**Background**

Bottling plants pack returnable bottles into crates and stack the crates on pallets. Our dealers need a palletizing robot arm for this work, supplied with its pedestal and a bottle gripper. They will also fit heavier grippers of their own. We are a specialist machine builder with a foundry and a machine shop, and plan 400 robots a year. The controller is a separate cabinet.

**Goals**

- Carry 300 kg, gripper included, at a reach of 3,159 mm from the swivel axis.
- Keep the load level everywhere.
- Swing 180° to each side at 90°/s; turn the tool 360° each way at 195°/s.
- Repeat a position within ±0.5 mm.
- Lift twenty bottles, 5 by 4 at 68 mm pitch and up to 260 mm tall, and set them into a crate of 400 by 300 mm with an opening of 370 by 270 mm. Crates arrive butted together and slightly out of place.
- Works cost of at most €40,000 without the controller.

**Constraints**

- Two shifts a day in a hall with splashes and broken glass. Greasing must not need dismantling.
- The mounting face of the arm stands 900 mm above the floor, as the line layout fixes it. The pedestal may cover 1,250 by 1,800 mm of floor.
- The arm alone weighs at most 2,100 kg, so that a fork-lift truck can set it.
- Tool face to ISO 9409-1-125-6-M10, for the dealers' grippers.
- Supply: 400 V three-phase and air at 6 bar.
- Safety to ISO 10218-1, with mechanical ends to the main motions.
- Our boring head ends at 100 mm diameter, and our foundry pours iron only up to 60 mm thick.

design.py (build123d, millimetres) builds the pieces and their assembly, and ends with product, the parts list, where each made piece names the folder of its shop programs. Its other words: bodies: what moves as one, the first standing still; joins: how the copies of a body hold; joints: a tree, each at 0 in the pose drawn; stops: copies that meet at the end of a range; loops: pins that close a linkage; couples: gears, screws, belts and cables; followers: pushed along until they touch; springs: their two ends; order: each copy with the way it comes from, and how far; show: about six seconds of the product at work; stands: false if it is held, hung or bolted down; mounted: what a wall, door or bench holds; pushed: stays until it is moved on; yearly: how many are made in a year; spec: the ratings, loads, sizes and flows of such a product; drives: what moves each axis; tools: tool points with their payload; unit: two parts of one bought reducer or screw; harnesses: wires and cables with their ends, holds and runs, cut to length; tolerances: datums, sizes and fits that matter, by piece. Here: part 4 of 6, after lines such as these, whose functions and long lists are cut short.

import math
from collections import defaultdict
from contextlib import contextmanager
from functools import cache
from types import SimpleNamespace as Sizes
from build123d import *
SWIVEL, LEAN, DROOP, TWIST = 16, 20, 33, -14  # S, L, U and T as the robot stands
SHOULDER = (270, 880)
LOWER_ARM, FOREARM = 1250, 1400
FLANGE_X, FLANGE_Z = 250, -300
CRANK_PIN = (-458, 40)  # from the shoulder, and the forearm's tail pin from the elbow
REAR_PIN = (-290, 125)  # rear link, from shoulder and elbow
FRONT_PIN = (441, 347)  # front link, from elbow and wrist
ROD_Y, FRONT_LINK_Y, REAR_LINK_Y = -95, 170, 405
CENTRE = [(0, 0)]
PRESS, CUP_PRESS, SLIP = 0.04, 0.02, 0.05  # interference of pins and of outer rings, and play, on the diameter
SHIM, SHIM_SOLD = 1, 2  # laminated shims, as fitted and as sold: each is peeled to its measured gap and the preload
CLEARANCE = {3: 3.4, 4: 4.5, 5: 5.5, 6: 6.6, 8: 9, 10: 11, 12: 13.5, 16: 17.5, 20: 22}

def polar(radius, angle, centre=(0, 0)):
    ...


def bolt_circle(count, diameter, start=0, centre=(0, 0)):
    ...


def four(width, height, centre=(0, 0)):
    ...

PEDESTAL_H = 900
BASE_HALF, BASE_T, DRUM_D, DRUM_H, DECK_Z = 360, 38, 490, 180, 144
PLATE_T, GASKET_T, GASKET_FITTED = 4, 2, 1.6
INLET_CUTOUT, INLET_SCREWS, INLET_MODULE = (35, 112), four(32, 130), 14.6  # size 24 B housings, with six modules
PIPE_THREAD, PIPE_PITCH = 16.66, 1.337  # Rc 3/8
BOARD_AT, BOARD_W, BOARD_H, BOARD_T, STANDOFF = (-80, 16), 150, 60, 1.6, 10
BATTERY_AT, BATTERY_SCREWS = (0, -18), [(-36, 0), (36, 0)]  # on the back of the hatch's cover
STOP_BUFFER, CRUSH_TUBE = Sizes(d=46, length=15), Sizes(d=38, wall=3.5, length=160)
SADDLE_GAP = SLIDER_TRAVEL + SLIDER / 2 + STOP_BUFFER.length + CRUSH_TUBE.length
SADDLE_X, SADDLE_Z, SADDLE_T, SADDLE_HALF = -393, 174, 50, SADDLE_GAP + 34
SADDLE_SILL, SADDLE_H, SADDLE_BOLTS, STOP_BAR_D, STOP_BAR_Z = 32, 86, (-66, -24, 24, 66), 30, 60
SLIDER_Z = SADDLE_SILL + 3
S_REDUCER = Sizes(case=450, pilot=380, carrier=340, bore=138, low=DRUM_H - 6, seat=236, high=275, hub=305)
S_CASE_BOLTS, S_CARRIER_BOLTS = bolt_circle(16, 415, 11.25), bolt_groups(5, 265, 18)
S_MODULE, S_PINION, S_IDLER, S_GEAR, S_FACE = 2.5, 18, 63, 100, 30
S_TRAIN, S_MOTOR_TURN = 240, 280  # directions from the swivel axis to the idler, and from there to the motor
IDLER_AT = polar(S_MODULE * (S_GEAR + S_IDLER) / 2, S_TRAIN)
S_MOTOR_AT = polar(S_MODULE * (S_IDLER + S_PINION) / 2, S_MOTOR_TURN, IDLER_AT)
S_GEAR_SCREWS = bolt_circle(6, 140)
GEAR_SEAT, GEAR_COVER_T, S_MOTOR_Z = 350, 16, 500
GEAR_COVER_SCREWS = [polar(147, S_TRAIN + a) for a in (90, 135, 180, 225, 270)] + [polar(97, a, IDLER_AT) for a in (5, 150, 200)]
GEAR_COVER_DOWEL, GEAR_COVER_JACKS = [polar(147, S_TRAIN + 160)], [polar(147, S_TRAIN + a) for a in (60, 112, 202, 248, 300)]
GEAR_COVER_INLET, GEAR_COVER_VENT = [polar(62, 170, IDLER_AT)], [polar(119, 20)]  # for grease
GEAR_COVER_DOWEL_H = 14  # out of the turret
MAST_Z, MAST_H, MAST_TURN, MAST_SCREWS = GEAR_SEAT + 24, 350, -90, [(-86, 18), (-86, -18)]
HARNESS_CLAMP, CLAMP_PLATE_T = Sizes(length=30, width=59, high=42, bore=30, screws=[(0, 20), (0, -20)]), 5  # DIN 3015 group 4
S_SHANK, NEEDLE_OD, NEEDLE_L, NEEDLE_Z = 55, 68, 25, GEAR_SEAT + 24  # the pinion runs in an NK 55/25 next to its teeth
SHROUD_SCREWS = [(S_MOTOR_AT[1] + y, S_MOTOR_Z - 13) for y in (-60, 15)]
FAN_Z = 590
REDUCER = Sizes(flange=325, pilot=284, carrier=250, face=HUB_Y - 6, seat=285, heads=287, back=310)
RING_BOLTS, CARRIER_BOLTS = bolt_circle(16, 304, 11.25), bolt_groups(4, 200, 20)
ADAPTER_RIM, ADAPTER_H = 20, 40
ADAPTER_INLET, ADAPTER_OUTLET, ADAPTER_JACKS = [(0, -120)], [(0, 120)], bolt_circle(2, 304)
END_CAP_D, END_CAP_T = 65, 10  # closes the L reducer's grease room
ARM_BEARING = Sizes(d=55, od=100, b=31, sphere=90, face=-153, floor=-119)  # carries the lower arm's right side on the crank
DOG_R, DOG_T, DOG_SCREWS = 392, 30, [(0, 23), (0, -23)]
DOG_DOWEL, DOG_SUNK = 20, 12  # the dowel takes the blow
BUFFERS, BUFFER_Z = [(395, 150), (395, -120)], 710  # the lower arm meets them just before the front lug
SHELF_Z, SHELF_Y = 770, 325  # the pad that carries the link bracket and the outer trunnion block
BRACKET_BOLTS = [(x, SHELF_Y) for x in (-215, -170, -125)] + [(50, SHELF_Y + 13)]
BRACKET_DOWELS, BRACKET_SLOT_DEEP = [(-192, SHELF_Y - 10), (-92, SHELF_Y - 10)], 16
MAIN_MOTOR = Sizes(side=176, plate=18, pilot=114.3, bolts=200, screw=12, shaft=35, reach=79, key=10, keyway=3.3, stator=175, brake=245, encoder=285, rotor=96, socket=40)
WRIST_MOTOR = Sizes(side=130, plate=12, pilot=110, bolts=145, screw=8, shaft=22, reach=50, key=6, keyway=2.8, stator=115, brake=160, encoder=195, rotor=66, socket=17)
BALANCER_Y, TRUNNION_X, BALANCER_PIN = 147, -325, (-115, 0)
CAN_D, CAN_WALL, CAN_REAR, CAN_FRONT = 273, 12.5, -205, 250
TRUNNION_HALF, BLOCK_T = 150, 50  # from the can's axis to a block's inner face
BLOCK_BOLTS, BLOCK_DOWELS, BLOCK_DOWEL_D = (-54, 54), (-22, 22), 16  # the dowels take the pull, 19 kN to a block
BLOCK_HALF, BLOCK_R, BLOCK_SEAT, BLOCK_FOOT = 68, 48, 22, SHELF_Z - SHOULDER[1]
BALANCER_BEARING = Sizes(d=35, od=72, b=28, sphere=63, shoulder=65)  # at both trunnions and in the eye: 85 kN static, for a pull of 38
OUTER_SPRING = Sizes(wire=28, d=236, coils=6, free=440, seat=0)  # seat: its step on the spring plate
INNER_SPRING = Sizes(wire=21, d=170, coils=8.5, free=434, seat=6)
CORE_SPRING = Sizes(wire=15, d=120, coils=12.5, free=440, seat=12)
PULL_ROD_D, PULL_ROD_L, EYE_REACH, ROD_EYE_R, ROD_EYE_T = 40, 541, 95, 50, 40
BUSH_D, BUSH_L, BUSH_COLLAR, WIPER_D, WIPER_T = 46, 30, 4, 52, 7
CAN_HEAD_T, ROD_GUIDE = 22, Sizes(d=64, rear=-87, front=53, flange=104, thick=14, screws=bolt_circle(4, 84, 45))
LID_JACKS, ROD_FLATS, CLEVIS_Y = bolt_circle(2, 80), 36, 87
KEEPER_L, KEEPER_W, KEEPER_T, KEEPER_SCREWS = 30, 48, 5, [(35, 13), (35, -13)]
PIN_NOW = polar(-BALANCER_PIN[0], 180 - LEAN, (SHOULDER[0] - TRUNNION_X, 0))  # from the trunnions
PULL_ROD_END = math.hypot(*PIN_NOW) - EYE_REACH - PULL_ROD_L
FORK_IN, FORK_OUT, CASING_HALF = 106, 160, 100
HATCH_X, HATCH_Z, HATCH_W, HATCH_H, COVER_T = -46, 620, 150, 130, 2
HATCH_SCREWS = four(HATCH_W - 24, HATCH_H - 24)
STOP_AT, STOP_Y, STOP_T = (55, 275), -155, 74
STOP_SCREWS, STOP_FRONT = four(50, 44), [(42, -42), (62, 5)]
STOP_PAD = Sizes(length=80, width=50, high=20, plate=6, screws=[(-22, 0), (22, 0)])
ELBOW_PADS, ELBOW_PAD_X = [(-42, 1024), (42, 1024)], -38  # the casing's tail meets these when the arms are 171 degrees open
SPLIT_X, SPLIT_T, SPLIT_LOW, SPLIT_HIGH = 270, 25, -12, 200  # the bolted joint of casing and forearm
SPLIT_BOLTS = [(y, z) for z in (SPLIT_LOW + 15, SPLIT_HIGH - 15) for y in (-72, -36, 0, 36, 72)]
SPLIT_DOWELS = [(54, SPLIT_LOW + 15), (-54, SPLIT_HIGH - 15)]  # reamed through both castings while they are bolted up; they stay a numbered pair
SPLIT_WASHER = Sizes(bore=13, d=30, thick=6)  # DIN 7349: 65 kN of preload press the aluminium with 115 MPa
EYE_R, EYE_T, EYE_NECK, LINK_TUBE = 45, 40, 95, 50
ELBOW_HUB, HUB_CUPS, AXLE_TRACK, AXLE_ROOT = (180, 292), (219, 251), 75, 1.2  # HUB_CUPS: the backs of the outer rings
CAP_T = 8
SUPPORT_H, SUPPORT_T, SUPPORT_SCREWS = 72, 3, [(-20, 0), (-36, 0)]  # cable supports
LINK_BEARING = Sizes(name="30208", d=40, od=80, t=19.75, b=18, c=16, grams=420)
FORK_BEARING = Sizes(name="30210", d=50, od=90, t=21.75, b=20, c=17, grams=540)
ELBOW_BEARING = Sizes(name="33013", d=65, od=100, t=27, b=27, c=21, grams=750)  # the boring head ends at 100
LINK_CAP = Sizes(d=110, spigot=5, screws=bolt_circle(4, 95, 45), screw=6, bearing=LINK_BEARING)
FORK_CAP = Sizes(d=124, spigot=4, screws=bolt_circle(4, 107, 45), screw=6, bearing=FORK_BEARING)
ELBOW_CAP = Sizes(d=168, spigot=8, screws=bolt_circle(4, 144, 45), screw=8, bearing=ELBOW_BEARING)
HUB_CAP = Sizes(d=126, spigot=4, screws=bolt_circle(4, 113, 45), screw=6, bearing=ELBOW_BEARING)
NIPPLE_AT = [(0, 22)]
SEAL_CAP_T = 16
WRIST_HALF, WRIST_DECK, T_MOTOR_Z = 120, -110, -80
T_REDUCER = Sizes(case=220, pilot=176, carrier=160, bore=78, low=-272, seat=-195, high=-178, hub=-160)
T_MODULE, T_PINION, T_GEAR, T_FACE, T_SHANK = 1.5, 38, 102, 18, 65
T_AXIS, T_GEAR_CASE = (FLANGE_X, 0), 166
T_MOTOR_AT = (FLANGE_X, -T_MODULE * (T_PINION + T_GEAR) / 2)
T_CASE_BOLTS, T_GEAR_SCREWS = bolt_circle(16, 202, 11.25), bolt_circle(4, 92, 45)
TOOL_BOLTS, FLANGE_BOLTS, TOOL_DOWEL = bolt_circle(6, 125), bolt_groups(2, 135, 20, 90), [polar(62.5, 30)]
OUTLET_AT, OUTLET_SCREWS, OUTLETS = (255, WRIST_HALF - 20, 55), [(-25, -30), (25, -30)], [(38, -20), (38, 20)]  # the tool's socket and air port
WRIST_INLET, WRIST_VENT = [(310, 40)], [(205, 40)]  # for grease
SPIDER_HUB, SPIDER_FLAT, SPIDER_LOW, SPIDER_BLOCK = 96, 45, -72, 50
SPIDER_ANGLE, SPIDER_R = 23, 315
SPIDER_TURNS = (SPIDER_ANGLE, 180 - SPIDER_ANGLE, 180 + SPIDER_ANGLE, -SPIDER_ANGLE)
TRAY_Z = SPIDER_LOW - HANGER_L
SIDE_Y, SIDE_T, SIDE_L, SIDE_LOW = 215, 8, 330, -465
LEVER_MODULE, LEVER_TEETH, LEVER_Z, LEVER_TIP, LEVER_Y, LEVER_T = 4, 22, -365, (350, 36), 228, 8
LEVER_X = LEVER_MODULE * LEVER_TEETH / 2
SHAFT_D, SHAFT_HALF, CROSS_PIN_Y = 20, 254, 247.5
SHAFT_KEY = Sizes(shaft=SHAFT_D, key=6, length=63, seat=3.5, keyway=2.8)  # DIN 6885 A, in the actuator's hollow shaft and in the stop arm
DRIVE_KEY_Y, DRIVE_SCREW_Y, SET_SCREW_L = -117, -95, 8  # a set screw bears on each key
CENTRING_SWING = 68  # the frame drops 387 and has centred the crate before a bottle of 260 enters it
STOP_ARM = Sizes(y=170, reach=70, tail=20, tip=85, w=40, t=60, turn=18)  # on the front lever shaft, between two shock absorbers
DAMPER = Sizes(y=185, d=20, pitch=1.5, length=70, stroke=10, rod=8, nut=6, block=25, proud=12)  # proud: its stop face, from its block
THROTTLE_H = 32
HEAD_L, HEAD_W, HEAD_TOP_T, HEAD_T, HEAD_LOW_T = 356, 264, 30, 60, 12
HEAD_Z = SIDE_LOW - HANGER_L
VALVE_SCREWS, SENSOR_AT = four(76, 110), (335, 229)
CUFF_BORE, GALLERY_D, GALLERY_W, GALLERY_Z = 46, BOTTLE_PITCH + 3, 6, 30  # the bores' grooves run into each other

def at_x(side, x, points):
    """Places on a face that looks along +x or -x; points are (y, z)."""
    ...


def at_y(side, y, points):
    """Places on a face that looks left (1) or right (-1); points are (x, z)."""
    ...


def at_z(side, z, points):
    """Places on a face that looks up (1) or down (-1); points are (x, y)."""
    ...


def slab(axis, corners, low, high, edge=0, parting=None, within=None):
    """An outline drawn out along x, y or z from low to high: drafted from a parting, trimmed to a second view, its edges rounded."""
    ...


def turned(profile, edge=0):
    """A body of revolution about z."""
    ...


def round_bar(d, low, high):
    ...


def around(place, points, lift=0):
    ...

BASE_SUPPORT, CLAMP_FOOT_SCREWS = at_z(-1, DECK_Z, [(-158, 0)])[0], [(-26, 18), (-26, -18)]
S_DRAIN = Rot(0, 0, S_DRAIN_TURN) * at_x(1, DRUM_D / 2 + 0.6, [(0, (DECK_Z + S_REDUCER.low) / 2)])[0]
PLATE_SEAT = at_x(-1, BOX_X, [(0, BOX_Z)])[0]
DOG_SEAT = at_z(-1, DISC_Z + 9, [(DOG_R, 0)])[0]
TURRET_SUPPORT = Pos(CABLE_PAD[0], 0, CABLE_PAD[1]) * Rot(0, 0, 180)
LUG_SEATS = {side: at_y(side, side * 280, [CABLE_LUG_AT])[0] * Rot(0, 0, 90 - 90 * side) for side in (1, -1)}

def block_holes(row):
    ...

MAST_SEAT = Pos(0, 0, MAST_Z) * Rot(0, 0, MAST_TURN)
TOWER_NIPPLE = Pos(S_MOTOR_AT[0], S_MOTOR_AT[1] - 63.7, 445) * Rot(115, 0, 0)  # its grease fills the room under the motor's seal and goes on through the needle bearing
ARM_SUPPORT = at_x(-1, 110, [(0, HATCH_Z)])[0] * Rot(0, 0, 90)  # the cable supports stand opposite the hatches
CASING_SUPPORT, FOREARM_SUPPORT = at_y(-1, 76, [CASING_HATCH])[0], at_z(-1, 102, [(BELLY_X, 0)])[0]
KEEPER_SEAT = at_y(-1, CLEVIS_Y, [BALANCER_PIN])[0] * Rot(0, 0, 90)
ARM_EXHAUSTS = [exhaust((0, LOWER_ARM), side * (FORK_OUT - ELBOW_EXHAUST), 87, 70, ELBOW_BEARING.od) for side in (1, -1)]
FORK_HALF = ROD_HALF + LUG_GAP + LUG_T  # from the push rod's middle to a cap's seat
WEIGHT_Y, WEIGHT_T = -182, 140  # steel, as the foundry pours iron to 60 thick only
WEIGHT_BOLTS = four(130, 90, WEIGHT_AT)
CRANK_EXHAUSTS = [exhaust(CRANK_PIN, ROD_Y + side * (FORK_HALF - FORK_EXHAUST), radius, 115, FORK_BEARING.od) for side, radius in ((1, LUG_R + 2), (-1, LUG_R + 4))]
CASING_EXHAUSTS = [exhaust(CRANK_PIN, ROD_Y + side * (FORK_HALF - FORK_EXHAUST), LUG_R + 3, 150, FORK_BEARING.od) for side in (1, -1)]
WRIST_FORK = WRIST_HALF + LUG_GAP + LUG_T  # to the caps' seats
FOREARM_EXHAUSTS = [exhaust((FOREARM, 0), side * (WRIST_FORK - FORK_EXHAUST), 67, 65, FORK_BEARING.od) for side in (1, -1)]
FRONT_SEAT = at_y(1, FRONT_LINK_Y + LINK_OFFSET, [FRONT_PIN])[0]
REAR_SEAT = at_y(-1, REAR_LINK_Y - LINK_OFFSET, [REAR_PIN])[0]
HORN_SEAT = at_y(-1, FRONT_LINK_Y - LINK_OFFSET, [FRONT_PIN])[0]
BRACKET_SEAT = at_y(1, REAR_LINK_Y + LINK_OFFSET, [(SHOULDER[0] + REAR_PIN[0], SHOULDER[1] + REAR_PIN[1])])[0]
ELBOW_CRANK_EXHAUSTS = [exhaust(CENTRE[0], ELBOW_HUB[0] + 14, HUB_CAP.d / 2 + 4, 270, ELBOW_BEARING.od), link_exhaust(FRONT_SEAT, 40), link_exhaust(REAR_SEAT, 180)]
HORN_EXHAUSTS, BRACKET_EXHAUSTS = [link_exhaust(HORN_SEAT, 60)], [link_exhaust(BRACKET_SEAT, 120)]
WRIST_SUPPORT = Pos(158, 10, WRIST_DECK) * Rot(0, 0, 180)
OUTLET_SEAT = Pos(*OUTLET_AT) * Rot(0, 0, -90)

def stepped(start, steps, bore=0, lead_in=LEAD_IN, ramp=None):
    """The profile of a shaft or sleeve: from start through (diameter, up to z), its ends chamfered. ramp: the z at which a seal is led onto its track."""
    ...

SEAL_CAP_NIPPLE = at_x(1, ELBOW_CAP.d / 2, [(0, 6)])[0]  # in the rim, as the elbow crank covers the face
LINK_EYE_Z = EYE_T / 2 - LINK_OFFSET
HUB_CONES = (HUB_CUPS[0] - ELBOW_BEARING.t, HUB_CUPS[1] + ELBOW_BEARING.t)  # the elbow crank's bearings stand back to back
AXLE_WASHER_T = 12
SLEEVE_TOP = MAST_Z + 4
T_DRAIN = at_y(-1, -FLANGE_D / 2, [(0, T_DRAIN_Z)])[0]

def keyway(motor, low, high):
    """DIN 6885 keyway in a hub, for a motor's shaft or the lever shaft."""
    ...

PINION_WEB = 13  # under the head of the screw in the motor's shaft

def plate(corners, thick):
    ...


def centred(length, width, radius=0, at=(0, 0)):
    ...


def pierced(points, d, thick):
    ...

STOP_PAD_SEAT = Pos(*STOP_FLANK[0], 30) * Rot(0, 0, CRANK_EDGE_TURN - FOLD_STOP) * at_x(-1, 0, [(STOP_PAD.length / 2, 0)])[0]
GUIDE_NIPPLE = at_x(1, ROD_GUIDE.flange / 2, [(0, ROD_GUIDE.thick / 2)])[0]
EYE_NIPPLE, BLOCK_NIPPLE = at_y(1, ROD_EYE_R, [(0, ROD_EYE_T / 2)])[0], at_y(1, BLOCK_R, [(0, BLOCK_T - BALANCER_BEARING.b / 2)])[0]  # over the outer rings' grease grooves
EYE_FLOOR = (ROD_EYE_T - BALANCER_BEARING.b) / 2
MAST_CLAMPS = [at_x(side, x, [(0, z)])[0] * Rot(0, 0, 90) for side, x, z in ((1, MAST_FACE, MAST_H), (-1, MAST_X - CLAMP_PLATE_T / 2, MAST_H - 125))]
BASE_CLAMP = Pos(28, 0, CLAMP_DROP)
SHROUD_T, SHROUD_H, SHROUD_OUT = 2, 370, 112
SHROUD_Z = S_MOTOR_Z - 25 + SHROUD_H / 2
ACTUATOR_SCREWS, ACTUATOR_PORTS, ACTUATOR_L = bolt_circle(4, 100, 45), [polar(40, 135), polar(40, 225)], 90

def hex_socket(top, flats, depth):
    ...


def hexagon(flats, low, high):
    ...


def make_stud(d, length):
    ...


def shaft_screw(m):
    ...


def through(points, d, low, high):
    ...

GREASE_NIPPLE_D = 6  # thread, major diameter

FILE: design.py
GREASE_NIPPLE_DEEP = 5.5  # length of the thread
GREASE_NIPPLE_AF = 7  # hexagon, across flats
GREASE_NIPPLE_BODY = 3  # height of the hexagon
GREASE_NIPPLE_ANGLE = 0  # the head's lean from the thread's axis
GREASE_NIPPLE_Z = 3  # height at which the head's axis leaves the thread's
GREASE_NIPPLE_OUT = 0  # along the head's axis to its foot
GREASE_NIPPLE_HEAD = 6.5  # diameter of the head's bead, which the coupler grips


def make_grease_nipple():
    lean = math.radians(GREASE_NIPPLE_ANGLE)
    along = (math.sin(lean), 0, math.cos(lean))
    with BuildPart() as nipple:
        Cylinder(GREASE_NIPPLE_D / 2, GREASE_NIPPLE_DEEP, align=(Align.CENTER, Align.CENTER, Align.MAX))
        chamfer(nipple.edges().group_by(Axis.Z)[0], 0.6)
        with BuildSketch():
            RegularPolygon(GREASE_NIPPLE_AF / 2, 6, major_radius=False, rotation=30)  # a flat faces +x
        extrude(amount=GREASE_NIPPLE_BODY)
        with BuildSketch(Plane(origin=(0, 0, GREASE_NIPPLE_Z), x_dir=(along[2], 0, -along[0]), z_dir=(0, -1, 0))):  # half the head
            f = GREASE_NIPPLE_OUT
            Polygon((0, 0), (3, 0), (3, f), (2.45, f + 1.4), (2.45, f + 2.8), (GREASE_NIPPLE_HEAD / 2, f + 3.8), (GREASE_NIPPLE_HEAD / 2, f + 4.9), (1.6, f + 7.5), (0, f + 7.5), align=None)
        revolve(axis=Axis((0, 0, GREASE_NIPPLE_Z), along))
        with Locations(Plane(origin=(0, 0, GREASE_NIPPLE_Z), x_dir=(along[2], 0, -along[0]), z_dir=along).offset(GREASE_NIPPLE_OUT + 7.5)):
            Cylinder(1, 1, mode=Mode.SUBTRACT)
            with Locations((0, 0, -0.9)):
                Sphere(0.9)  # the ball that closes it
        with Locations((0, 0, -GREASE_NIPPLE_DEEP)):
            Cylinder(1.25, GREASE_NIPPLE_DEEP + GREASE_NIPPLE_Z, align=(Align.CENTER, Align.CENTER, Align.MIN), mode=Mode.SUBTRACT)
    return nipple.part


def make_taper_plug(size):
    with BuildPart() as plug:
        add(make_stud(size.d, size.length))
        hex_socket(0, size.key, size.length / 2)
    return plug.part


def make_buffer():
    return turned([(0, -20), (8, -20, 0.6), (8, 0), (40, 0), (40, 40, 4), (0, 40)])


def make_stop_pad():
    with BuildPart() as pad:
        add(slab("z", centred(STOP_PAD.length, STOP_PAD.width, 5), 0, STOP_PAD.high))
        pierced(STOP_PAD.screws, CLEARANCE[6], STOP_PAD.plate)
        through(STOP_PAD.screws, 12, STOP_PAD.plate, STOP_PAD.high)
    return pad.part


def make_end_cap():
    return turned([(END_CAP_D, -END_CAP_T, 1), (END_CAP_D, -0.2), (END_CAP_D - 5, -0.2), (END_CAP_D - 5, 2.5 - END_CAP_T), (0, 2.5 - END_CAP_T), (0, -END_CAP_T)])


def make_harness_clamp():  # the bundle runs along x; its two halves are drawn as one
    c = HARNESS_CLAMP
    with BuildPart() as clamp:
        plate(centred(c.length, c.width, 4), c.high)
        pierced(c.screws, CLEARANCE[6], c.high)
        add(at_x(1, 0, [(0, c.high / 2)])[0] * round_bar(c.bore, -c.length, c.length), mode=Mode.SUBTRACT)
    return clamp.part


def module_pins(slot, columns, rows):
    """The contacts of the module in one of an inlet's six slots."""
    return [(28 / columns * (i - (columns - 1) / 2), INLET_MODULE * (slot - 2.5) + 12 / rows * (j - (rows - 1) / 2)) for j in range(rows) for i in range(columns)]


POWER_MODULES = {"S": module_pins(0, 2, 2), "L": module_pins(1, 2, 2), "U": module_pins(2, 2, 2), "T": module_pins(3, 3, 2), "B": module_pins(4, 4, 3), "PE": [(0, 50)]}


def make_inlet(pins):
    width, length = INLET_CUTOUT
    with BuildPart() as inlet:
        plate(centred(width + 8, length + 28, 4), 4)
        add(slab("z", centred(width + 8, length + 8, 5), 4, 28))
        add(slab("z", centred(width - 1, length - 1, 3), -16, 0))
        add(slab("z", centred(width, length, 3), 12, 28), mode=Mode.SUBTRACT)
        pierced(INLET_SCREWS, CLEARANCE[4], 4)
        with Locations(*pins):
            add(round_bar(2.5, 12, 22))
    return inlet.part


def make_user_outlet():
    with BuildPart() as outlet:
        add(turned(stepped(-14, [(20, 0), (12, 16)])))
        hexagon(24, 0, 5)
    return outlet.part


def make_pipe_plug():
    with BuildPart() as plug:
        add(turned(stepped(4, [(PIPE_THREAD, 14)])))
        hex_socket(14, 8, 6)
    return plug.part


def make_hose_fitting():
    with BuildPart() as fitting:
        add(turned(stepped(4, [(PIPE_THREAD, 14)])))
        hexagon(19, 14, 28)
        Hole(3)
    return fitting.part


def make_user_inlet():
    return turned(stepped(-22, [(20, 0), (38, 4), (30, 12), (34, 28)]))


def make_air_bulkhead():
    with BuildPart() as bulkhead:  # Rc 3/8 outside, push-in inside
        add(turned(stepped(-24, [(20, 0)])))
        hexagon(24, 0, 14)
        Hole(3)
        add(round_bar(PIPE_THREAD, 3, 14), mode=Mode.SUBTRACT)
    return bulkhead.part


def make_standoff():
    with BuildPart() as standoff:
        hexagon(5.5, 0, STANDOFF)
        add(round_bar(3, -3, 0))
        add(round_bar(3, 3, STANDOFF), mode=Mode.SUBTRACT)
    return standoff.part


def make_battery():
    with BuildPart() as battery:
        plate(centred(82, 20, 4), 3)
        add(slab("z", centred(60, 20, 3), 3, 22))
        pierced(BATTERY_SCREWS, CLEARANCE[3], 3)
    return battery.part


def make_shoulder_screw():
    with BuildPart() as screw:
        add(turned(stepped(-7, [(6, 0), (7.98, 12), (13, 17.5)], 0, 0.6)))
        hex_socket(17.5, 4, 3.3)
    return screw.part


def make_actuator_body():  # z from its mounting face
    with BuildPart() as body:
        add(turned(stepped(0, [(124, ACTUATOR_L)], 40.2, 4)))
        through(ACTUATOR_SCREWS, 8, 0, 20)
        through(ACTUATOR_PORTS, 10, ACTUATOR_L - 12, ACTUATOR_L)
    return body.part


ACTUATOR_SET_SCREW = at_x(1, 0, [(0, SIDE_Y - SIDE_T + DRIVE_SCREW_Y)])[0]  # z from the axis, through the keyway


def make_actuator_shaft():
    end = ACTUATOR_SET_SCREW.position.Z + 12
    with BuildPart() as shaft:
        add(turned(stepped(6, [(40, end)], SHAFT_D + 0.1)))
        keyway(SHAFT_KEY, 6, end)
        add(ACTUATOR_SET_SCREW * round_bar(6, 0, 20), mode=Mode.SUBTRACT)
    return shaft.part


def make_throttle():
    with BuildPart() as throttle:
        add(turned(stepped(-10, [(10, 0), (14, THROTTLE_H)], 0, 0.6)))
        hexagon(15, 0, 7)
        add(at_x(-1, 0, [(0, 17)])[0] * turned(stepped(0, [(8, 12), (4, 15), (9, 20)], 0, 0.5)))  # the needle's screw
        Hole(2.5)
    return throttle.part


def make_damper_body():  # z from its stop face to its rear end
    d = DAMPER
    with BuildPart() as body:
        add(turned(stepped(0, [(d.d, d.length - 8), (d.d - 3, d.length)])))
        through(CENTRE, d.rod + SLIP, 0, 15)
        through(CENTRE, 14 + SLIP, 15, 25 + d.stroke + 1)
    return body.part


def make_damper_plunger():  # z from its tip
    return turned(stepped(0, [(DAMPER.rod, 15 + DAMPER.stroke), (14, 25 + DAMPER.stroke)], 0, 1.5))


VALVE_H, VALVE_PORTS = 104, [(-40, 30), (0, 30), (40, 30)]


def make_valve_block():
    with BuildPart() as valves:
        plate(centred(92, 130, 4), 48)
        for y in (-44, 44):
            add(slab("z", centred(84, 30, 3, (0, y)), 48, 84))
        add(slab("z", centred(60, 48, 4), 48, VALVE_H))
        through(VALVE_SCREWS, 6, 0, 14)
        with Locations(*at_x(1, 46, VALVE_PORTS)):
            add(round_bar(14, 0, 14))
    return valves.part


def make_sensor():
    with BuildPart() as sensor:
        plate(centred(44, 30, 6), 36)
        add(at_x(-1, -22, [(0, 22)])[0] * round_bar(12, 0, 8))
        add(round_bar(10, 36, 62))
        through([(-12, 0), (12, 0)], 6, 0, 14)
    return sensor.part


def make_air_fitting():
    with BuildPart() as fitting:
        add(turned(stepped(-10, [(10, 0), (13, 22)], 0, 0.6)))
        hexagon(14, 0, 8)
        Hole(2.5)
    return fitting.part


def make_bottle_cuff():  # steel rings press its collars against the bore, and air round its waist closes it on the neck
    return turned(stepped(0, [(CUFF_BORE + 0.8, 8), (38, HEAD_T - 8), (CUFF_BORE + 0.8, HEAD_T)], 32))


# ================================================================ the links' frames in the robot's pose
FLIP = Rot(180, 0, 0)
BASE = Pos(0, 0, PEDESTAL_H) * Rot(0, 0, 180)
TURRET = BASE * Rot(0, 0, SWIVEL)
SHOULDER_AXIS = TURRET * Pos(SHOULDER[0], 0, SHOULDER[1])
ARM = SHOULDER_AXIS * Rot(0, LEAN, 0)
CRANK = SHOULDER_AXIS * Rot(0, DROOP, 0)
ROD = CRANK * Pos(CRANK_PIN[0], ROD_Y, CRANK_PIN[1]) * Rot(0, LEAN - DROOP, 0)
ELBOW = ARM * Pos(0, 0, LOWER_ARM) * Rot(0, -LEAN, 0)
FORE = ELBOW * Rot(0, DROOP, 0)
WRIST = FORE * Pos(FOREARM, 0, 0) * Rot(0, -DROOP, 0)
SPINDLE = WRIST * Pos(*T_AXIS) * Rot(0, 0, TWIST)
TOOL = SPINDLE * Pos(0, 0, FLANGE_Z)
REAR_LINK = SHOULDER_AXIS * Pos(REAR_PIN[0], REAR_LINK_Y, REAR_PIN[1]) * Rot(0, LEAN - 90, 0)
FRONT_LINK = ELBOW * Pos(FRONT_PIN[0], FRONT_LINK_Y, FRONT_PIN[1]) * Rot(0, DROOP, 0)
TRUNNIONS = TURRET * Pos(TRUNNION_X, BALANCER_Y, SHOULDER[1])
BALANCER = TRUNNIONS * Rot(0, -math.degrees(math.atan2(PIN_NOW[1], PIN_NOW[0])), 0)
CAN = BALANCER * at_x(1, 0, CENTRE)[0] * Rot(0, 0, 90)  # z along the can
PANEL = BASE * PLATE_SEAT * Pos(0, 0, GASKET_FITTED)
MOTORS = {"S": TURRET * Pos(*S_MOTOR_AT, S_MOTOR_Z), "T": WRIST * Pos(*T_MOTOR_AT, T_MOTOR_Z) * Rot(0, 0, 90),
          **{axis: SHOULDER_AXIS * at_y(side, side * (REDUCER.back + ADAPTER_H), CENTRE)[0] for axis, side in (("L", 1), ("U", -1))}}

# ================================================================ the copies, in the order in which they are fitted
PLACES, BODIES, JOINS, SCREWS, STEPS = defaultdict(list), defaultdict(list, base=[]), [], set(), [[]]


def point(frame, *at):
    return list((frame * Pos(*(at or (0, 0, 0)))).position)


def way(frame, *along):
    return [round(v, 11) for v in ((frame * Pos(*(along or (0, 0, 1)))).position - frame.position).normalized()]


def place(piece, body, *places):
    """Names the next copies of a piece and gives them to a body."""
    names = [f"{piece}-{len(PLACES[piece]) + k + 1}" for k in range(len(places))]
    PLACES[piece] += places
    BODIES[body] += names
    return names


def step(names, direction, travel):
    STEPS[-1].append({"put": names, "from": direction, "travel": travel})


def detour(frame, *moves):
    """The last step's copies come in by several moves, given from their place outward."""
    STEPS[-1][-1] = {"put": STEPS[-1][-1]["put"], "path": [[round(v * Vector(move).length, 3) for v in way(frame, *move)] for move in moves]}


def put(piece, body, *places, travel=150, direction=None, join=None, to=()):
    """Fits copies in one step, from their own +z unless a direction is given; gives the first one's name."""
    names = place(piece, body, *places)
    step(names, direction or way(places[0]), travel)
    JOINS.extend([name, other, join] for name in names for other in to)
    return names[0]


@contextmanager
def bench(group, direction, travel):
    """What is put inside is built aside, and then fitted as one."""
    STEPS.append([])
    yield
    steps = STEPS.pop()
    STEPS[-1].append({"group": group, "steps": steps})
    step(["@" + group], direction, travel)


def screws(d, length, body, places):
    SCREWS.add((d, length))
    put(f"Screw M{d}x{length}", body, *places, travel=length + 40)


def on(frame, places):
    return [frame * p for p in places]


def bearing(size, at, direction, housing, shaft):
    """housing and shaft: (copy, body)."""
    cup, cone = place(f"Cup {size.name}", housing[1], at), place(f"Cone {size.name}", shaft[1], at)
    step(cup + cone, direction, 175)
    JOINS.extend([[cup[0], housing[0], "press"], [cone[0], shaft[0], "press"]])


def balancer_bearing(at, housing, shaft):
    """housing: (copy, body); shaft: the body that the inner ring turns with."""
    rings = place("Balancer bearing outer", housing[1], at) + place("Balancer bearing inner", shaft, at)
    step(rings, way(at), 80)
    JOINS.append([rings[0], housing[0], "press"])


def lip_seal(size, at, housing, direction=None):
    put(f"Lip seal {size}", housing[1], at, direction=direction, travel=190, join="press", to=housing[:1])


def shim(cap, seat, body):
    put(f"Shim {cap.bearing.od}", body, seat * Pos(0, 0, -cap.spigot))


def close_bore(piece, cap, seat, body, shimmed=True):
    if shimmed:
        shim(cap, seat, body)
    put(piece, body, seat)
    screws(cap.screw, 2 * cap.screw + 4, body, around(seat, cap.screws, CAP_T))
    put("Grease nipple", body, *around(seat, NIPPLE_AT, CAP_T), travel=30)


def grease_plugs(body, places):
    for at in places:
        put("Grease plug", body, at, travel=30)


def close_exhausts(frame, ports, body):
    grease_plugs(body, [frame * port.at for port in ports])


def fork_lugs(seats, housing, shaft):
    """The bearings of one pin, then their caps: the press needs the pin's far end bare for its anvil."""
    for seat in seats:
        lip_seal("70x90x10", seat * Pos(0, 0, -38), housing)  # set to depth by a stepped drift that stops on the cap's seat
        bearing(FORK_BEARING, seat * Pos(0, 0, -FORK_CAP.spigot) * FLIP, way(seat), housing, shaft)
    for seat in seats:
        close_bore("Fork cap", FORK_CAP, seat, housing[1])


def rod_pivot(frame, housing):
    seats = [frame * at_y(side, ROD_Y + side * FORK_HALF, [CRANK_PIN])[0] for side in (-1, 1)]
    pin = put("Rod pin", "push rod", seats[0], travel=200, join="press", to=["Push rod-1"])
    put("Seal sleeve", "push rod", seats[1], travel=60)
    fork_lugs(seats, housing, (pin, "push rod"))


def link_pivot(seat, housing, link):
    """Seal, pin and two bearings in a boss, which stays open until the link's eye is on."""
    lip_seal("40x62x7", seat * Pos(0, 0, -80), housing)
    with bench(f"link pin {len(PLACES['Link pin']) + 1}", way(seat), 160):
        pin = put("Link pin", link, seat)
        bearing(LINK_BEARING, seat * Pos(0, 0, -70), way(seat * FLIP), housing, (pin, link))
        bearing(LINK_BEARING, seat * Pos(0, 0, -LINK_CAP.spigot) * FLIP, way(seat), housing, (pin, link))
    return Sizes(seat=seat, pin=pin, housing=housing[1], link=link)


def link(piece, frame, centres, body):
    tube = put(piece, body, frame * at_x(1, EYE_NECK, CENTRE)[0] * Rot(0, 0, -90))
    return [put("Link eye", body, frame * at_y(side, -side * EYE_T / 2, [(x, 0)])[0], direction=way(frame, side, 0, 0), join="weld", to=[tube])  # MIG, in a jig; both eyes are bored afterwards
            for side, x in ((-1, 0), (1, centres))]


def secure(end, body):
    put("End washer", body, end, travel=40)
    put("Sunk screw M10x30", body, end * Pos(0, 0, 8), travel=45)


def secure_eye(pivot, eye):
    """A C-frame press squeezes the eye on, its anvil on the pin's free end, so that no force passes the rollers. Then the boss is shimmed and closed."""
    JOINS.append([eye, pivot.pin, "press"])
    secure(pivot.seat * Pos(0, 0, LINK_EYE_Z - EYE_T) * FLIP, pivot.link)
    close_bore("Link cap", LINK_CAP, pivot.seat, pivot.housing)


def servo(axis, kind, m, body, gear, phase=0):
    """A motor with the gear on its shaft, screwed to its seat."""
    at, rotor = MOTORS[axis], f"{axis} rotor"
    with bench(f"{axis} motor", way(at), 260):
        step([name for part in ("stator", "brake", "encoder") for name in place(f"{kind} motor {part}", body, at)] + place(f"{kind} motor rotor", rotor, at * Rot(0, 0, phase)), way(at), 100)
        put(gear, rotor, at * Rot(0, 0, phase), direction=way(at * FLIP))
        screws(shaft_screw(m), 30, rotor, [at * Pos(0, 0, -m.reach - PINION_WEB) * FLIP])
    screws(m.screw, 35 if m.screw > 8 else 30, body, around(at, bolt_circle(4, m.bolts, 45), m.plate))


def reducer(name, at, direction, travel, **bodies):
    step([copy for part, body in bodies.items() for copy in place(f"{name} reducer {part}", body, at.get(part, at["case"]))], direction, travel)


def cable_holder(piece, seat, body, travel=150):
    holder = put(piece, body, seat, travel=travel)
    screws(6, 12, body, around(seat, SUPPORT_SCREWS, SUPPORT_T))
    return holder


def harness_clamp(seat, body):
    put("Harness clamp", body, seat, travel=60)
    screws(6, 50, body, around(seat, HARNESS_CLAMP.screws, HARNESS_CLAMP.high))


def stop_pad(seat, body):
    put("Stop pad", body, seat)
    screws(6, 16, body, around(seat, STOP_PAD.screws, STOP_PAD.plate))


def hatch(seat, body):
    put("Hatch cover", body, seat, travel=90)
    put("Button screw M6x12", body, *around(seat, HATCH_SCREWS, COVER_T), travel=50)


UP, DOWN, LEFT, RIGHT = [0, 0, 1], [0, 0, -1], way(TURRET, 0, 1, 0), way(TURRET, 0, -1, 0)

# ---------------------------------------------------------------- S axis
put("Turret", "turret", TURRET)
reducer("Swivel", {"case": TURRET, "carrier": BASE, "input": TURRET * Rot(0, 0, S_TRAIN)}, DOWN, 150, case="turret", carrier="base", input="S gear")
screws(12, 50, "turret", on(TURRET, at_z(-1, S_REDUCER.seat - 30, S_CASE_BOLTS)))
dog = TURRET * DOG_SEAT
put("Hardened dowel 20x40", "turret", dog * Pos(0, 0, -18), join="press", to=["Turret-1"])
put("Swivel dog", "turret", dog, join="press", to=["Hardened dowel 20x40-1"])
screws(12, 35, "turret", around(dog, DOG_SCREWS, DOG_T - DOG_SUNK))
with bench("base", DOWN, 260):
    put("Base", "base", BASE)
    put("Swivel sleeve", "base", BASE * Pos(0, 0, S_REDUCER.low), join="press", to=["Base-1"])
    put("Sleeve liner", "base", BASE * Pos(0, 0, SLEEVE_TOP), travel=280, join="press", to=["Swivel sleeve-1"])
    put("Drain plug", "base", BASE * S_DRAIN, travel=30)
    put("Clamp bracket", "base", BASE * BASE_SUPPORT, travel=180)
    screws(6, 16, "base", around(BASE * BASE_SUPPORT, CLAMP_FOOT_SCREWS, CLAMP_PLATE_T))
    harness_clamp(BASE * BASE_SUPPORT * BASE_CLAMP, "base")
    saddle = BASE * at_x(1, SADDLE_X - SADDLE_T / 2, [(0, SADDLE_Z)])[0]
    put("Stop saddle", "base", saddle, direction=UP)
    screws(16, 40, "base", around(BASE, [(SADDLE_X, y) for y in SADDLE_BOLTS], SADDLE_Z + SADDLE_SILL - 17))
    put("Stop slider", "stop slider", BASE * Pos(SADDLE_X, 0, SADDLE_Z + SLIDER_Z))
    ears = [saddle * at_x(-side, side * SADDLE_GAP, [(STOP_BAR_Z, SADDLE_T / 2)])[0] for side in (1, -1)]
    put("Crush tube", "base", *ears, direction=UP)
    put("Stop buffer", "base", *[ear * Pos(0, 0, CRUSH_TUBE.length) for ear in ears], direction=UP)
    put("Stop bar", "base", *on(saddle, at_x(1, -SADDLE_HALF, [(STOP_BAR_Z, SADDLE_T / 2)])), travel=2 * SADDLE_HALF + 30, join="press", to=["Stop buffer-1", "Stop buffer-2"])
    put("Spring pin 6x40", "base", saddle * Pos(SADDLE_HALF - 17, STOP_BAR_Z, 5), travel=60, join="press", to=["Stop saddle-1", "Stop bar-1"])
screws(16, 60, "base", on(BASE, at_z(-1, DECK_Z, S_CARRIER_BOLTS)))
centre_gear, idler = TURRET * Pos(0, 0, S_REDUCER.hub) * Rot(0, 0, S_TRAIN), TURRET * Pos(*IDLER_AT, S_REDUCER.hub) * Rot(0, 0, S_TRAIN)
put("Swivel gear", "S gear", centre_gear)
screws(8, 30, "S gear", around(centre_gear, S_GEAR_SCREWS, 18))
with bench("idler", UP, 150):
    put("Idler pin", "turret", idler, join="press", to=["Turret-1"])
    for z in (0, 15):
        rings = place("Bearing 6205 outer", "S idler", idler * Pos(0, 0, z)) + place("Bearing 6205 inner", "turret", idler * Pos(0, 0, z))
        step(rings, UP, 80)
        JOINS += [[rings[0], "Idler gear-1", "press"], [rings[1], "Idler pin-1", "press"]]
    put("Idler gear", "S idler", idler)
put("Dowel 8x28", "turret", *around(TURRET, GEAR_COVER_DOWEL, GEAR_SEAT + GEAR_COVER_DOWEL_H - 28), join="press", to=["Turret-1"])

with bench("gear cover", UP, 150):
    put("Gear cover", "turret", TURRET)
    put("Needle bearing", "turret", TURRET * Pos(*S_MOTOR_AT, NEEDLE_Z), join="press", to=["Gear cover-1"])
detour(TURRET, (0, 0, 50), (*polar(700, S_TRAIN + 6), 0))
screws(8, 30, "turret", around(TURRET, GEAR_COVER_SCREWS, GEAR_SEAT + GEAR_COVER_T))
lip_seal("100x120x12", TURRET * Pos(0, 0, MAST_Z) * FLIP, ("Gear cover-1", "turret"), UP)
lip_seal("55x72x8", MOTORS["S"] * Pos(0, 0, -20) * FLIP, ("Gear cover-1", "turret"), UP)
put("Grease nipple", "turret", *around(TURRET, GEAR_COVER_INLET, GEAR_SEAT + GEAR_COVER_T + 2), travel=30)
put("Grease nipple", "turret", TURRET * TOWER_NIPPLE, travel=30)
grease_plugs("turret", around(TURRET, GEAR_COVER_VENT, GEAR_SEAT + GEAR_COVER_T + 2))
put("Cable mast", "turret", TURRET * MAST_SEAT)
screws(6, 16, "turret", around(TURRET * MAST_SEAT, MAST_SCREWS, CLAMP_PLATE_T))
for seat in on(TURRET * MAST_SEAT, MAST_CLAMPS):
    harness_clamp(seat, "turret")
servo("S", "Main", MAIN_MOTOR, "turret", "Swivel pinion", S_MOTOR_TURN + 180 / S_PINION)
shroud = TURRET * at_y(-1, S_MOTOR_AT[1], [(S_MOTOR_AT[0], SHROUD_Z)])[0]
FAN = shroud * Pos(0, FAN_Z - SHROUD_Z, SHROUD_OUT)
with bench("shroud", RIGHT, 250):
    put("Fan shroud", "turret", shroud)
    put("Fan", "turret", FAN)
    screws(4, 45, "turret", around(FAN, four(105, 105), 38))
    put("Nut M4", "turret", *around(FAN * FLIP, four(105, 105), SHROUD_T), travel=20)
for side in (1, -1):
    put("Bolt M6x12", "turret", *on(TURRET, at_x(side, S_MOTOR_AT[0] + side * (MAIN_MOTOR.side / 2 + 4 + SHROUD_T), SHROUD_SCREWS)))
    detour(TURRET, (side * 20, 0, 0), (0, -300, 0))
cable_holder("Cable support", TURRET * TURRET_SUPPORT, "turret", 650)
for seat in LUG_SEATS.values():
    cable_holder("Cable lug", TURRET * seat, "turret")
put("Buffer", "turret", *around(TURRET, BUFFERS, BUFFER_Z))

# ---------------------------------------------------------------- balancer
SPRINGS = {"Balancer spring": OUTER_SPRING, "Inner balancer spring": INNER_SPRING, "Core balancer spring": CORE_SPRING}
put("Dowel 16x40", "turret", *around(TURRET, block_holes(BLOCK_DOWELS), SHELF_Z - 20), join="press", to=["Turret-1"])
# A press shuts the lid on the springs (10 kN) while it is welded; the rod's screw head then rests on it, 4 mm short of the working stroke.
# Two long M16 screws in the lid push the spring plate on, so that the eye is pinned or freed without load; short ones close the holes in use.
# The springs are shot-peened and their ends are ground; they are put at their fitted length
with bench("balancer", UP, 400):
    put("Spring can", "balancer", CAN * Pos(0, 0, CAN_REAR))
    put("Can head", "balancer", CAN * Pos(0, 0, CAN_FRONT), join="weld", to=["Spring can-1"])  # MIG
    for side in (1, -1):
        put("Trunnion", "balancer", *on(BALANCER, at_y(side, side * CAN_D / 2, CENTRE)), join="weld", to=["Spring can-1"])
    guide = CAN * Pos(0, 0, CAN_FRONT + CAN_HEAD_T)
    with bench("rod guide", way(CAN), 120):
        put("Rod guide", "balancer", guide)
        for seat in (Pos(0, 0, ROD_GUIDE.front - WIPER_T - BUSH_COLLAR), Pos(0, 0, ROD_GUIDE.rear) * FLIP):
            put("Bronze bush", "balancer", guide * seat, join="press", to=["Rod guide-1"])
        put("Wiper", "balancer", guide * Pos(0, 0, ROD_GUIDE.front - WIPER_T), join="press", to=["Rod guide-1"])
        put("Grease nipple", "balancer", guide * GUIDE_NIPPLE, travel=30)
    screws(8, 30, "balancer", around(guide, ROD_GUIDE.screws, ROD_GUIDE.thick))
    for piece, size in SPRINGS.items():
        put(piece, None, CAN * Pos(0, 0, PULL_ROD_END + size.seat), direction=way(CAN * FLIP), travel=500)
    with bench("pull rod", way(CAN * FLIP), 680):
        put("Pull rod", "pull rod", CAN * Pos(0, 0, PULL_ROD_END))
        put("Spring plate", "pull rod", CAN * Pos(0, 0, PULL_ROD_END), direction=way(CAN * FLIP))
        screws(20, 60, "pull rod", [CAN * Pos(0, 0, PULL_ROD_END - 22) * FLIP])
    put("Stud M20x70", "pull rod", CAN * Pos(0, 0, PULL_ROD_END + PULL_ROD_L + 31))  # eye and rod are tightened on it to 110 kN; the springs pull 38 at most
    eye = BALANCER * at_y(1, -ROD_EYE_T / 2, [(math.hypot(*PIN_NOW), 0)])[0]
    with bench("rod eye", way(CAN), 80):
        put("Pull rod eye", "pull rod", eye)
        balancer_bearing(eye * Pos(0, 0, EYE_FLOOR), ("Pull rod eye-1", "pull rod"), "lower arm")
        put("Circlip 72", "pull rod", eye * Pos(0, 0, EYE_FLOOR + BALANCER_BEARING.b), travel=30, join="snap", to=["Pull rod eye-1"])
        put("Grease nipple", "pull rod", eye * EYE_NIPPLE, travel=30)
    lid = CAN * Pos(0, 0, CAN_REAR) * FLIP
    put("Can lid", "balancer", lid, join="weld", to=["Spring can-1"])
    screws(16, 20, "balancer", around(lid, LID_JACKS, 20))
    for side in (1, -1):
        face = TRUNNIONS * at_y(-side, side * TRUNNION_HALF, CENTRE)[0]
        with bench(f"trunnion block {len(PLACES['Trunnion block']) + 1}", way(face * FLIP), 90):
            block = put("Trunnion block", "turret", face * Pos(0, 0, -BLOCK_T))
            balancer_bearing(face * Pos(0, 0, -BALANCER_BEARING.b), (block, "turret"), "balancer")
            put("Grease nipple", "turret", face * Pos(0, 0, -BLOCK_T) * BLOCK_NIPPLE, travel=30)
screws(16, 160, "turret", around(TURRET, block_holes(BLOCK_BOLTS), SHOULDER[1] + BLOCK_SEAT))

# ---------------------------------------------------------------- L and U axes
with bench("lower arm", way(TURRET, 0.3, 0, 1), 700):
    put("Lower arm", "lower arm", ARM)
    close_exhausts(ARM, ARM_EXHAUSTS, "lower arm")
    stop = ARM * at_y(-1, STOP_Y, [STOP_AT])[0]
    put("Crank stop", "lower arm", stop)
    screws(16, 70, "lower arm", around(stop, STOP_SCREWS, STOP_T - 22))
    for seat in [stop * STOP_PAD_SEAT, *on(ARM, at_x(-1, ELBOW_PAD_X, ELBOW_PADS))]:
        stop_pad(seat, "lower arm")
    cable_holder("Cable support", ARM * ARM_SUPPORT, "lower arm", 200)
    put("End cap", "lower arm", *on(ARM, at_y(1, REDUCER.face, CENTRE)), join="press", to=["Lower arm-1"])
    seat = ARM * at_y(-1, ARM_BEARING.floor, CENTRE)[0]
    step(place("Arm bearing outer", "lower arm", seat) + place("Arm bearing inner", "crank", seat), RIGHT, 80)
    JOINS.append(["Arm bearing outer-1", "Lower arm-1", "press"])
put("Balancer pin", "lower arm", ARM * KEEPER_SEAT, travel=140)
put("Pin keeper", "lower arm", ARM * KEEPER_SEAT, travel=60)
screws(8, 20, "lower arm", around(ARM * KEEPER_SEAT, KEEPER_SCREWS, KEEPER_T))
put("Drive crank", "crank", CRANK, direction=way(TURRET, -1, 0, 1), travel=700)
close_exhausts(CRANK, CRANK_EXHAUSTS, "crank")
put("Crank journal", "crank", *on(CRANK, at_y(1, 0, CENTRE)), direction=RIGHT, travel=250, join="press", to=["Drive crank-1"])
for axis, side, body in (("L", 1, "lower arm"), ("U", -1, "crank")):
    frame = SHOULDER_AXIS * at_y(side, 0, CENTRE)[0]
    carrier = (ARM if side > 0 else CRANK) * at_y(side, 0, CENTRE)[0] * Rot(0, 0, 180 * (side > 0))
    reducer("Shoulder", {"case": frame, "carrier": carrier}, way(frame), 180, case="turret", carrier=body)
    screws(16, 100, body, around(carrier, CARRIER_BOLTS, REDUCER.heads))
    put("O-ring 275x3", "turret", frame * Pos(0, 0, REDUCER.back + 4), travel=60)
    adapter = frame * Pos(0, 0, REDUCER.back)
    housing = put("Motor adapter", "turret", adapter)
    screws(12, 65, "turret", around(adapter, RING_BOLTS, ADAPTER_RIM))
    put("Grease nipple", "turret", *around(adapter, ADAPTER_INLET, ADAPTER_RIM), travel=50)
    grease_plugs("turret", around(adapter, ADAPTER_OUTLET, ADAPTER_RIM))
    lip_seal("50x72x8", MOTORS[axis] * Pos(0, 0, -20) * FLIP, (housing, "turret"), way(frame))
    servo(axis, "Main", MAIN_MOTOR, "turret", "Shoulder reducer input")

# ---------------------------------------------------------------- elbow and push rod
put("Elbow casing", "forearm", FORE, direction=way(ARM), travel=300)
close_exhausts(FORE, CASING_EXHAUSTS, "forearm")
for side, piece in ((-1, "Elbow pin"), (1, "Elbow axle")):
    seat = ARM * at_y(side, side * FORK_OUT, [(0, LOWER_ARM)])[0]
    pin = put(piece, "forearm", seat, join="press", to=["Elbow casing-1"])
    lip_seal("80x100x10", seat * Pos(0, 0, -50), ("Lower arm-1", "lower arm"))
    bearing(ELBOW_BEARING, seat * Pos(0, 0, -ELBOW_CAP.spigot) * FLIP, way(seat), ("Lower arm-1", "lower arm"), (pin, "forearm"))
    if side < 0:
        close_bore("Elbow cap", ELBOW_CAP, seat, "lower arm")
    else:
        shim(ELBOW_CAP, seat, "lower arm")
        put("Elbow seal cap", "lower arm", seat)
        screws(8, 20, "lower arm", around(seat, ELBOW_CAP.screws, CAP_T))
        put("Axle sleeve", "forearm", seat * Pos(0, 0, HUB_CONES[0] - FORK_OUT))
        lip_seal("75x90x8", seat * Pos(0, 0, SEAL_CAP_T) * FLIP, ("Elbow seal cap-1", "lower arm"), LEFT)
        put("Grease nipple", "lower arm", seat * SEAL_CAP_NIPPLE, travel=30)
put("Push rod", "push rod", ROD, direction=way(CRANK, -1, 0, 0), travel=600)
rod_pivot(CRANK, ("Drive crank-1", "crank"))
rod_pivot(FORE, ("Elbow casing-1", "forearm"))
put("Counterweight", "crank", CRANK, direction=RIGHT, travel=300)
screws(20, 130, "crank", on(CRANK, at_y(-1, WEIGHT_Y - WEIGHT_T + 40, WEIGHT_BOLTS)))
put("Dowel 8x28", "forearm", *on(FORE, at_x(1, SPLIT_X - 14, SPLIT_DOWELS)), join="press", to=["Elbow casing-1"])
put("Forearm", "forearm", FORE, direction=way(FORE, 1, 0, 0))
close_exhausts(FORE, FOREARM_EXHAUSTS, "forearm")
for side, row in ((-1, SPLIT_BOLTS[:5]), (1, SPLIT_BOLTS[5:])):
    put("Thick washer M12", "forearm", *on(FORE, at_x(1, SPLIT_X + SPLIT_T, row)))
    detour(FORE, (10, 0, 0), (0, 0, 200 * side))
    screws(12, 50, "forearm", on(FORE, at_x(1, SPLIT_X + SPLIT_T + SPLIT_WASHER.thick, row)))
    detour(FORE, (55, 0, 0), (0, 0, 200 * side))
for seat in (CASING_SUPPORT, FOREARM_SUPPORT):
    cable_holder("Cable support", FORE * seat, "forearm", 200)

# ---------------------------------------------------------------- wrist and T axis
with bench("wrist", way(FORE, 1, 0, 0), 300):
    put("Wrist housing", "wrist", WRIST)
    close_exhausts(WRIST, HORN_EXHAUSTS, "wrist")
    axis_frame = WRIST * Pos(*T_AXIS)
    wrist_gear = axis_frame * Pos(0, 0, T_REDUCER.hub) * Rot(0, 0, -90)
    with bench("wrist reducer", DOWN, 150):
        reducer("Wrist", {"case": axis_frame, "carrier": SPINDLE, "input": axis_frame * Rot(0, 0, -90)}, UP, 100, case="wrist", carrier="flange", input="T gear")
        put("Wrist gear", "T gear", wrist_gear)
        screws(6, 30, "T gear", around(wrist_gear, T_GEAR_SCREWS, T_FACE))
    screws(8, 80, "wrist", on(axis_frame, at_z(-1, T_REDUCER.seat - 65, T_CASE_BOLTS)))
    with bench("flange", DOWN, 220):
        put("Tool flange", "flange", TOOL)
        put("Wrist sleeve", "flange", TOOL * Pos(0, 0, 12), join="press", to=["Tool flange-1"])
        grease_plugs("flange", [TOOL * T_DRAIN])
    screws(10, 35, "flange", on(TOOL, at_z(-1, 11, FLANGE_BOLTS)))
    for size, at in (("60x80x8", axis_frame * Pos(0, 0, WRIST_DECK - 1)), ("65x85x8", MOTORS["T"] * Pos(0, 0, -20))):
        lip_seal(size, at * FLIP, ("Wrist housing-1", "wrist"), UP)
    cable_holder("Cable support", WRIST * WRIST_SUPPORT, "wrist", 300)
    put("Grease nipple", "wrist", *around(WRIST, WRIST_INLET, WRIST_DECK), travel=300)
    put("Grease plug", "wrist", *around(WRIST, WRIST_VENT, WRIST_DECK), travel=300)
    OUTLET = WRIST * OUTLET_SEAT
    with bench("outlets", UP, 300):
        put("Outlet bracket", "wrist", OUTLET)
        for piece, at in zip(("User outlet", "Air bulkhead"), around(OUTLET, OUTLETS, SUPPORT_T / 2)):
            put(piece, "wrist", at)
        put("Panel nut", "wrist", *on(OUTLET, at_z(-1, -SUPPORT_T / 2, OUTLETS)))
        put("Hose fitting", "wrist", OUTLET * Pos(*OUTLETS[1], SUPPORT_T / 2), travel=30)
    screws(6, 12, "wrist", on(OUTLET, at_x(1, SUPPORT_T, OUTLET_SCREWS)))
    servo("T", "Wrist", WRIST_MOTOR, "wrist", "Wrist pinion", 180 / T_PINION)
    horn_pivot = link_pivot(WRIST * HORN_SEAT, ("Wrist housing-1", "wrist"), "front link")
for side in (1, -1):
    seat = FORE * at_y(side, side * WRIST_FORK, [(FOREARM, 0)])[0] * Rot(0, 0, -90 * side)
    fork_lugs([seat], ("Forearm-1", "forearm"), (put("Wrist pin", "wrist", seat, join="press", to=["Wrist housing-1"]), "wrist"))

# ---------------------------------------------------------------- levelling links
with bench("elbow crank", LEFT, 250):
    put("Elbow crank", "elbow crank", ELBOW)
    close_exhausts(ELBOW, ELBOW_CRANK_EXHAUSTS, "elbow crank")
    crank_housing, hub_seat = ("Elbow crank-1", "elbow crank"), ELBOW * at_y(1, 0, CENTRE)[0]
    bearing(ELBOW_BEARING, hub_seat * Pos(0, 0, HUB_CUPS[0]) * FLIP, RIGHT, crank_housing, ("Elbow axle-1", "forearm"))
    lip_seal("75x100x10", hub_seat * Pos(0, 0, ELBOW_HUB[0]), crank_housing, RIGHT)
    front_pivot, upper_pivot = link_pivot(ELBOW * FRONT_SEAT, crank_housing, "front link"), link_pivot(ELBOW * REAR_SEAT, crank_housing, "rear link")
    with bench("front link", RIGHT, 100):
        eyes = link("Front link tube", FRONT_LINK, FOREARM, "front link")
    secure_eye(front_pivot, eyes[0])
secure_eye(horn_pivot, eyes[1])
put("Bearing spacer", "forearm", hub_seat * Pos(0, 0, HUB_CUPS[0]))
put("Shim 75", "forearm", hub_seat * Pos(0, 0, HUB_CUPS[1] - SHIM))
bearing(ELBOW_BEARING, hub_seat * Pos(0, 0, HUB_CUPS[1]), LEFT, crank_housing, ("Elbow axle-1", "forearm"))
put("Axle washer", "forearm", hub_seat * Pos(0, 0, HUB_CONES[1]), travel=40)
put("Sunk screw M16x40", "forearm", hub_seat * Pos(0, 0, HUB_CONES[1] + AXLE_WASHER_T), travel=60)
close_bore("Hub cap", HUB_CAP, hub_seat * Pos(0, 0, ELBOW_HUB[1]), "elbow crank", shimmed=False)
with bench("link bracket", LEFT, 200):
    put("Link bracket", "turret", TURRET)
    close_exhausts(TURRET, BRACKET_EXHAUSTS, "turret")
    lower_pivot = link_pivot(TURRET * BRACKET_SEAT, ("Link bracket-1", "turret"), "rear link")
    with bench("rear link", RIGHT, 150):
        eyes = link("Rear link tube", REAR_LINK, LOWER_ARM, "rear link")
    secure_eye(lower_pivot, eyes[0])
screws(16, 55, "turret", around(TURRET, BRACKET_BOLTS, SHELF_Z + 30))
put("Dowel 10x40", "turret", *around(TURRET, BRACKET_DOWELS, SHELF_Z - 16), travel=60, join="press", to=["Turret-1"])
secure_eye(upper_pivot, eyes[1])

# ---------------------------------------------------------------- gripper; its frames are TIG welded
LEVER_TILT = math.degrees(math.atan2(LEVER_TIP[1], LEVER_TIP[0]))
LEVERS, STAYS = {1: "front levers", -1: "rear levers"}, {(x, y): f"stay {k + 1}" for k, (x, y) in enumerate(four(2, 2))}
TRAY = TOOL * Pos(0, 0, TRAY_Z)
ACTUATOR = TOOL * at_y(1, SIDE_T - SIDE_Y, [(LEVER_X, LEVER_Z)])[0]
HEAD_TOP = TOOL * Pos(0, 0, HEAD_Z)
STOP_ARM_ENDS = [TOOL * Pos(LEVER_X, STOP_ARM.y, LEVER_Z) * Rot(0, swing - LEVER_TILT - STOP_ARM.turn, 0) for swing in (0, CENTRING_SWING)]
DAMPERS = [end * at_x(side, side * STOP_ARM.w / 2, [(DAMPER.y - STOP_ARM.y, STOP_ARM.reach)])[0] * Rot(0, 0, 90 - 90 * side) for side, end in zip((-1, 1), STOP_ARM_ENDS)]  # x toward the side plate
LEVER_PIVOTS = {end: TOOL * Pos(end * LEVER_X, 0, LEVER_Z) * Rot(0, -end * LEVER_TILT, 0) for end in LEVERS}
LEVER_SHAFTS = {end: pivot * at_y(1, -SHAFT_HALF, CENTRE)[0] * Rot(0, 0, -STOP_ARM.turn) for end, pivot in LEVER_PIVOTS.items()}
HOLLOW_SHAFT = ACTUATOR * Rot(0, 0, -LEVER_TILT - STOP_ARM.turn - 90)
put("Dowel 10x22", "flange", *on(TOOL, at_z(-1, 11, TOOL_DOWEL)), join="press", to=["Tool flange-1"])
with bench("spider", DOWN, 60):
    put("Spider hub", "flange", TOOL)
    for turn in SPIDER_TURNS:
        spoke = TOOL * Rot(0, 0, turn)
        arm = put("Spider arm", "flange", *on(spoke, at_x(1, SPIDER_FLAT, [(0, SPIDER_LOW + 31)])), join="weld", to=["Spider hub-1"])
        put("Spider block", "flange", spoke * Pos(SPIDER_R, 0, SPIDER_LOW), direction=way(spoke, 1, 0, 0), join="weld", to=[arm])
screws(10, 25, "flange", on(TOOL, at_z(-1, -12, TOOL_BOLTS)))
SPIDER_ENDS = [polar(SPIDER_R, turn) for turn in SPIDER_TURNS]
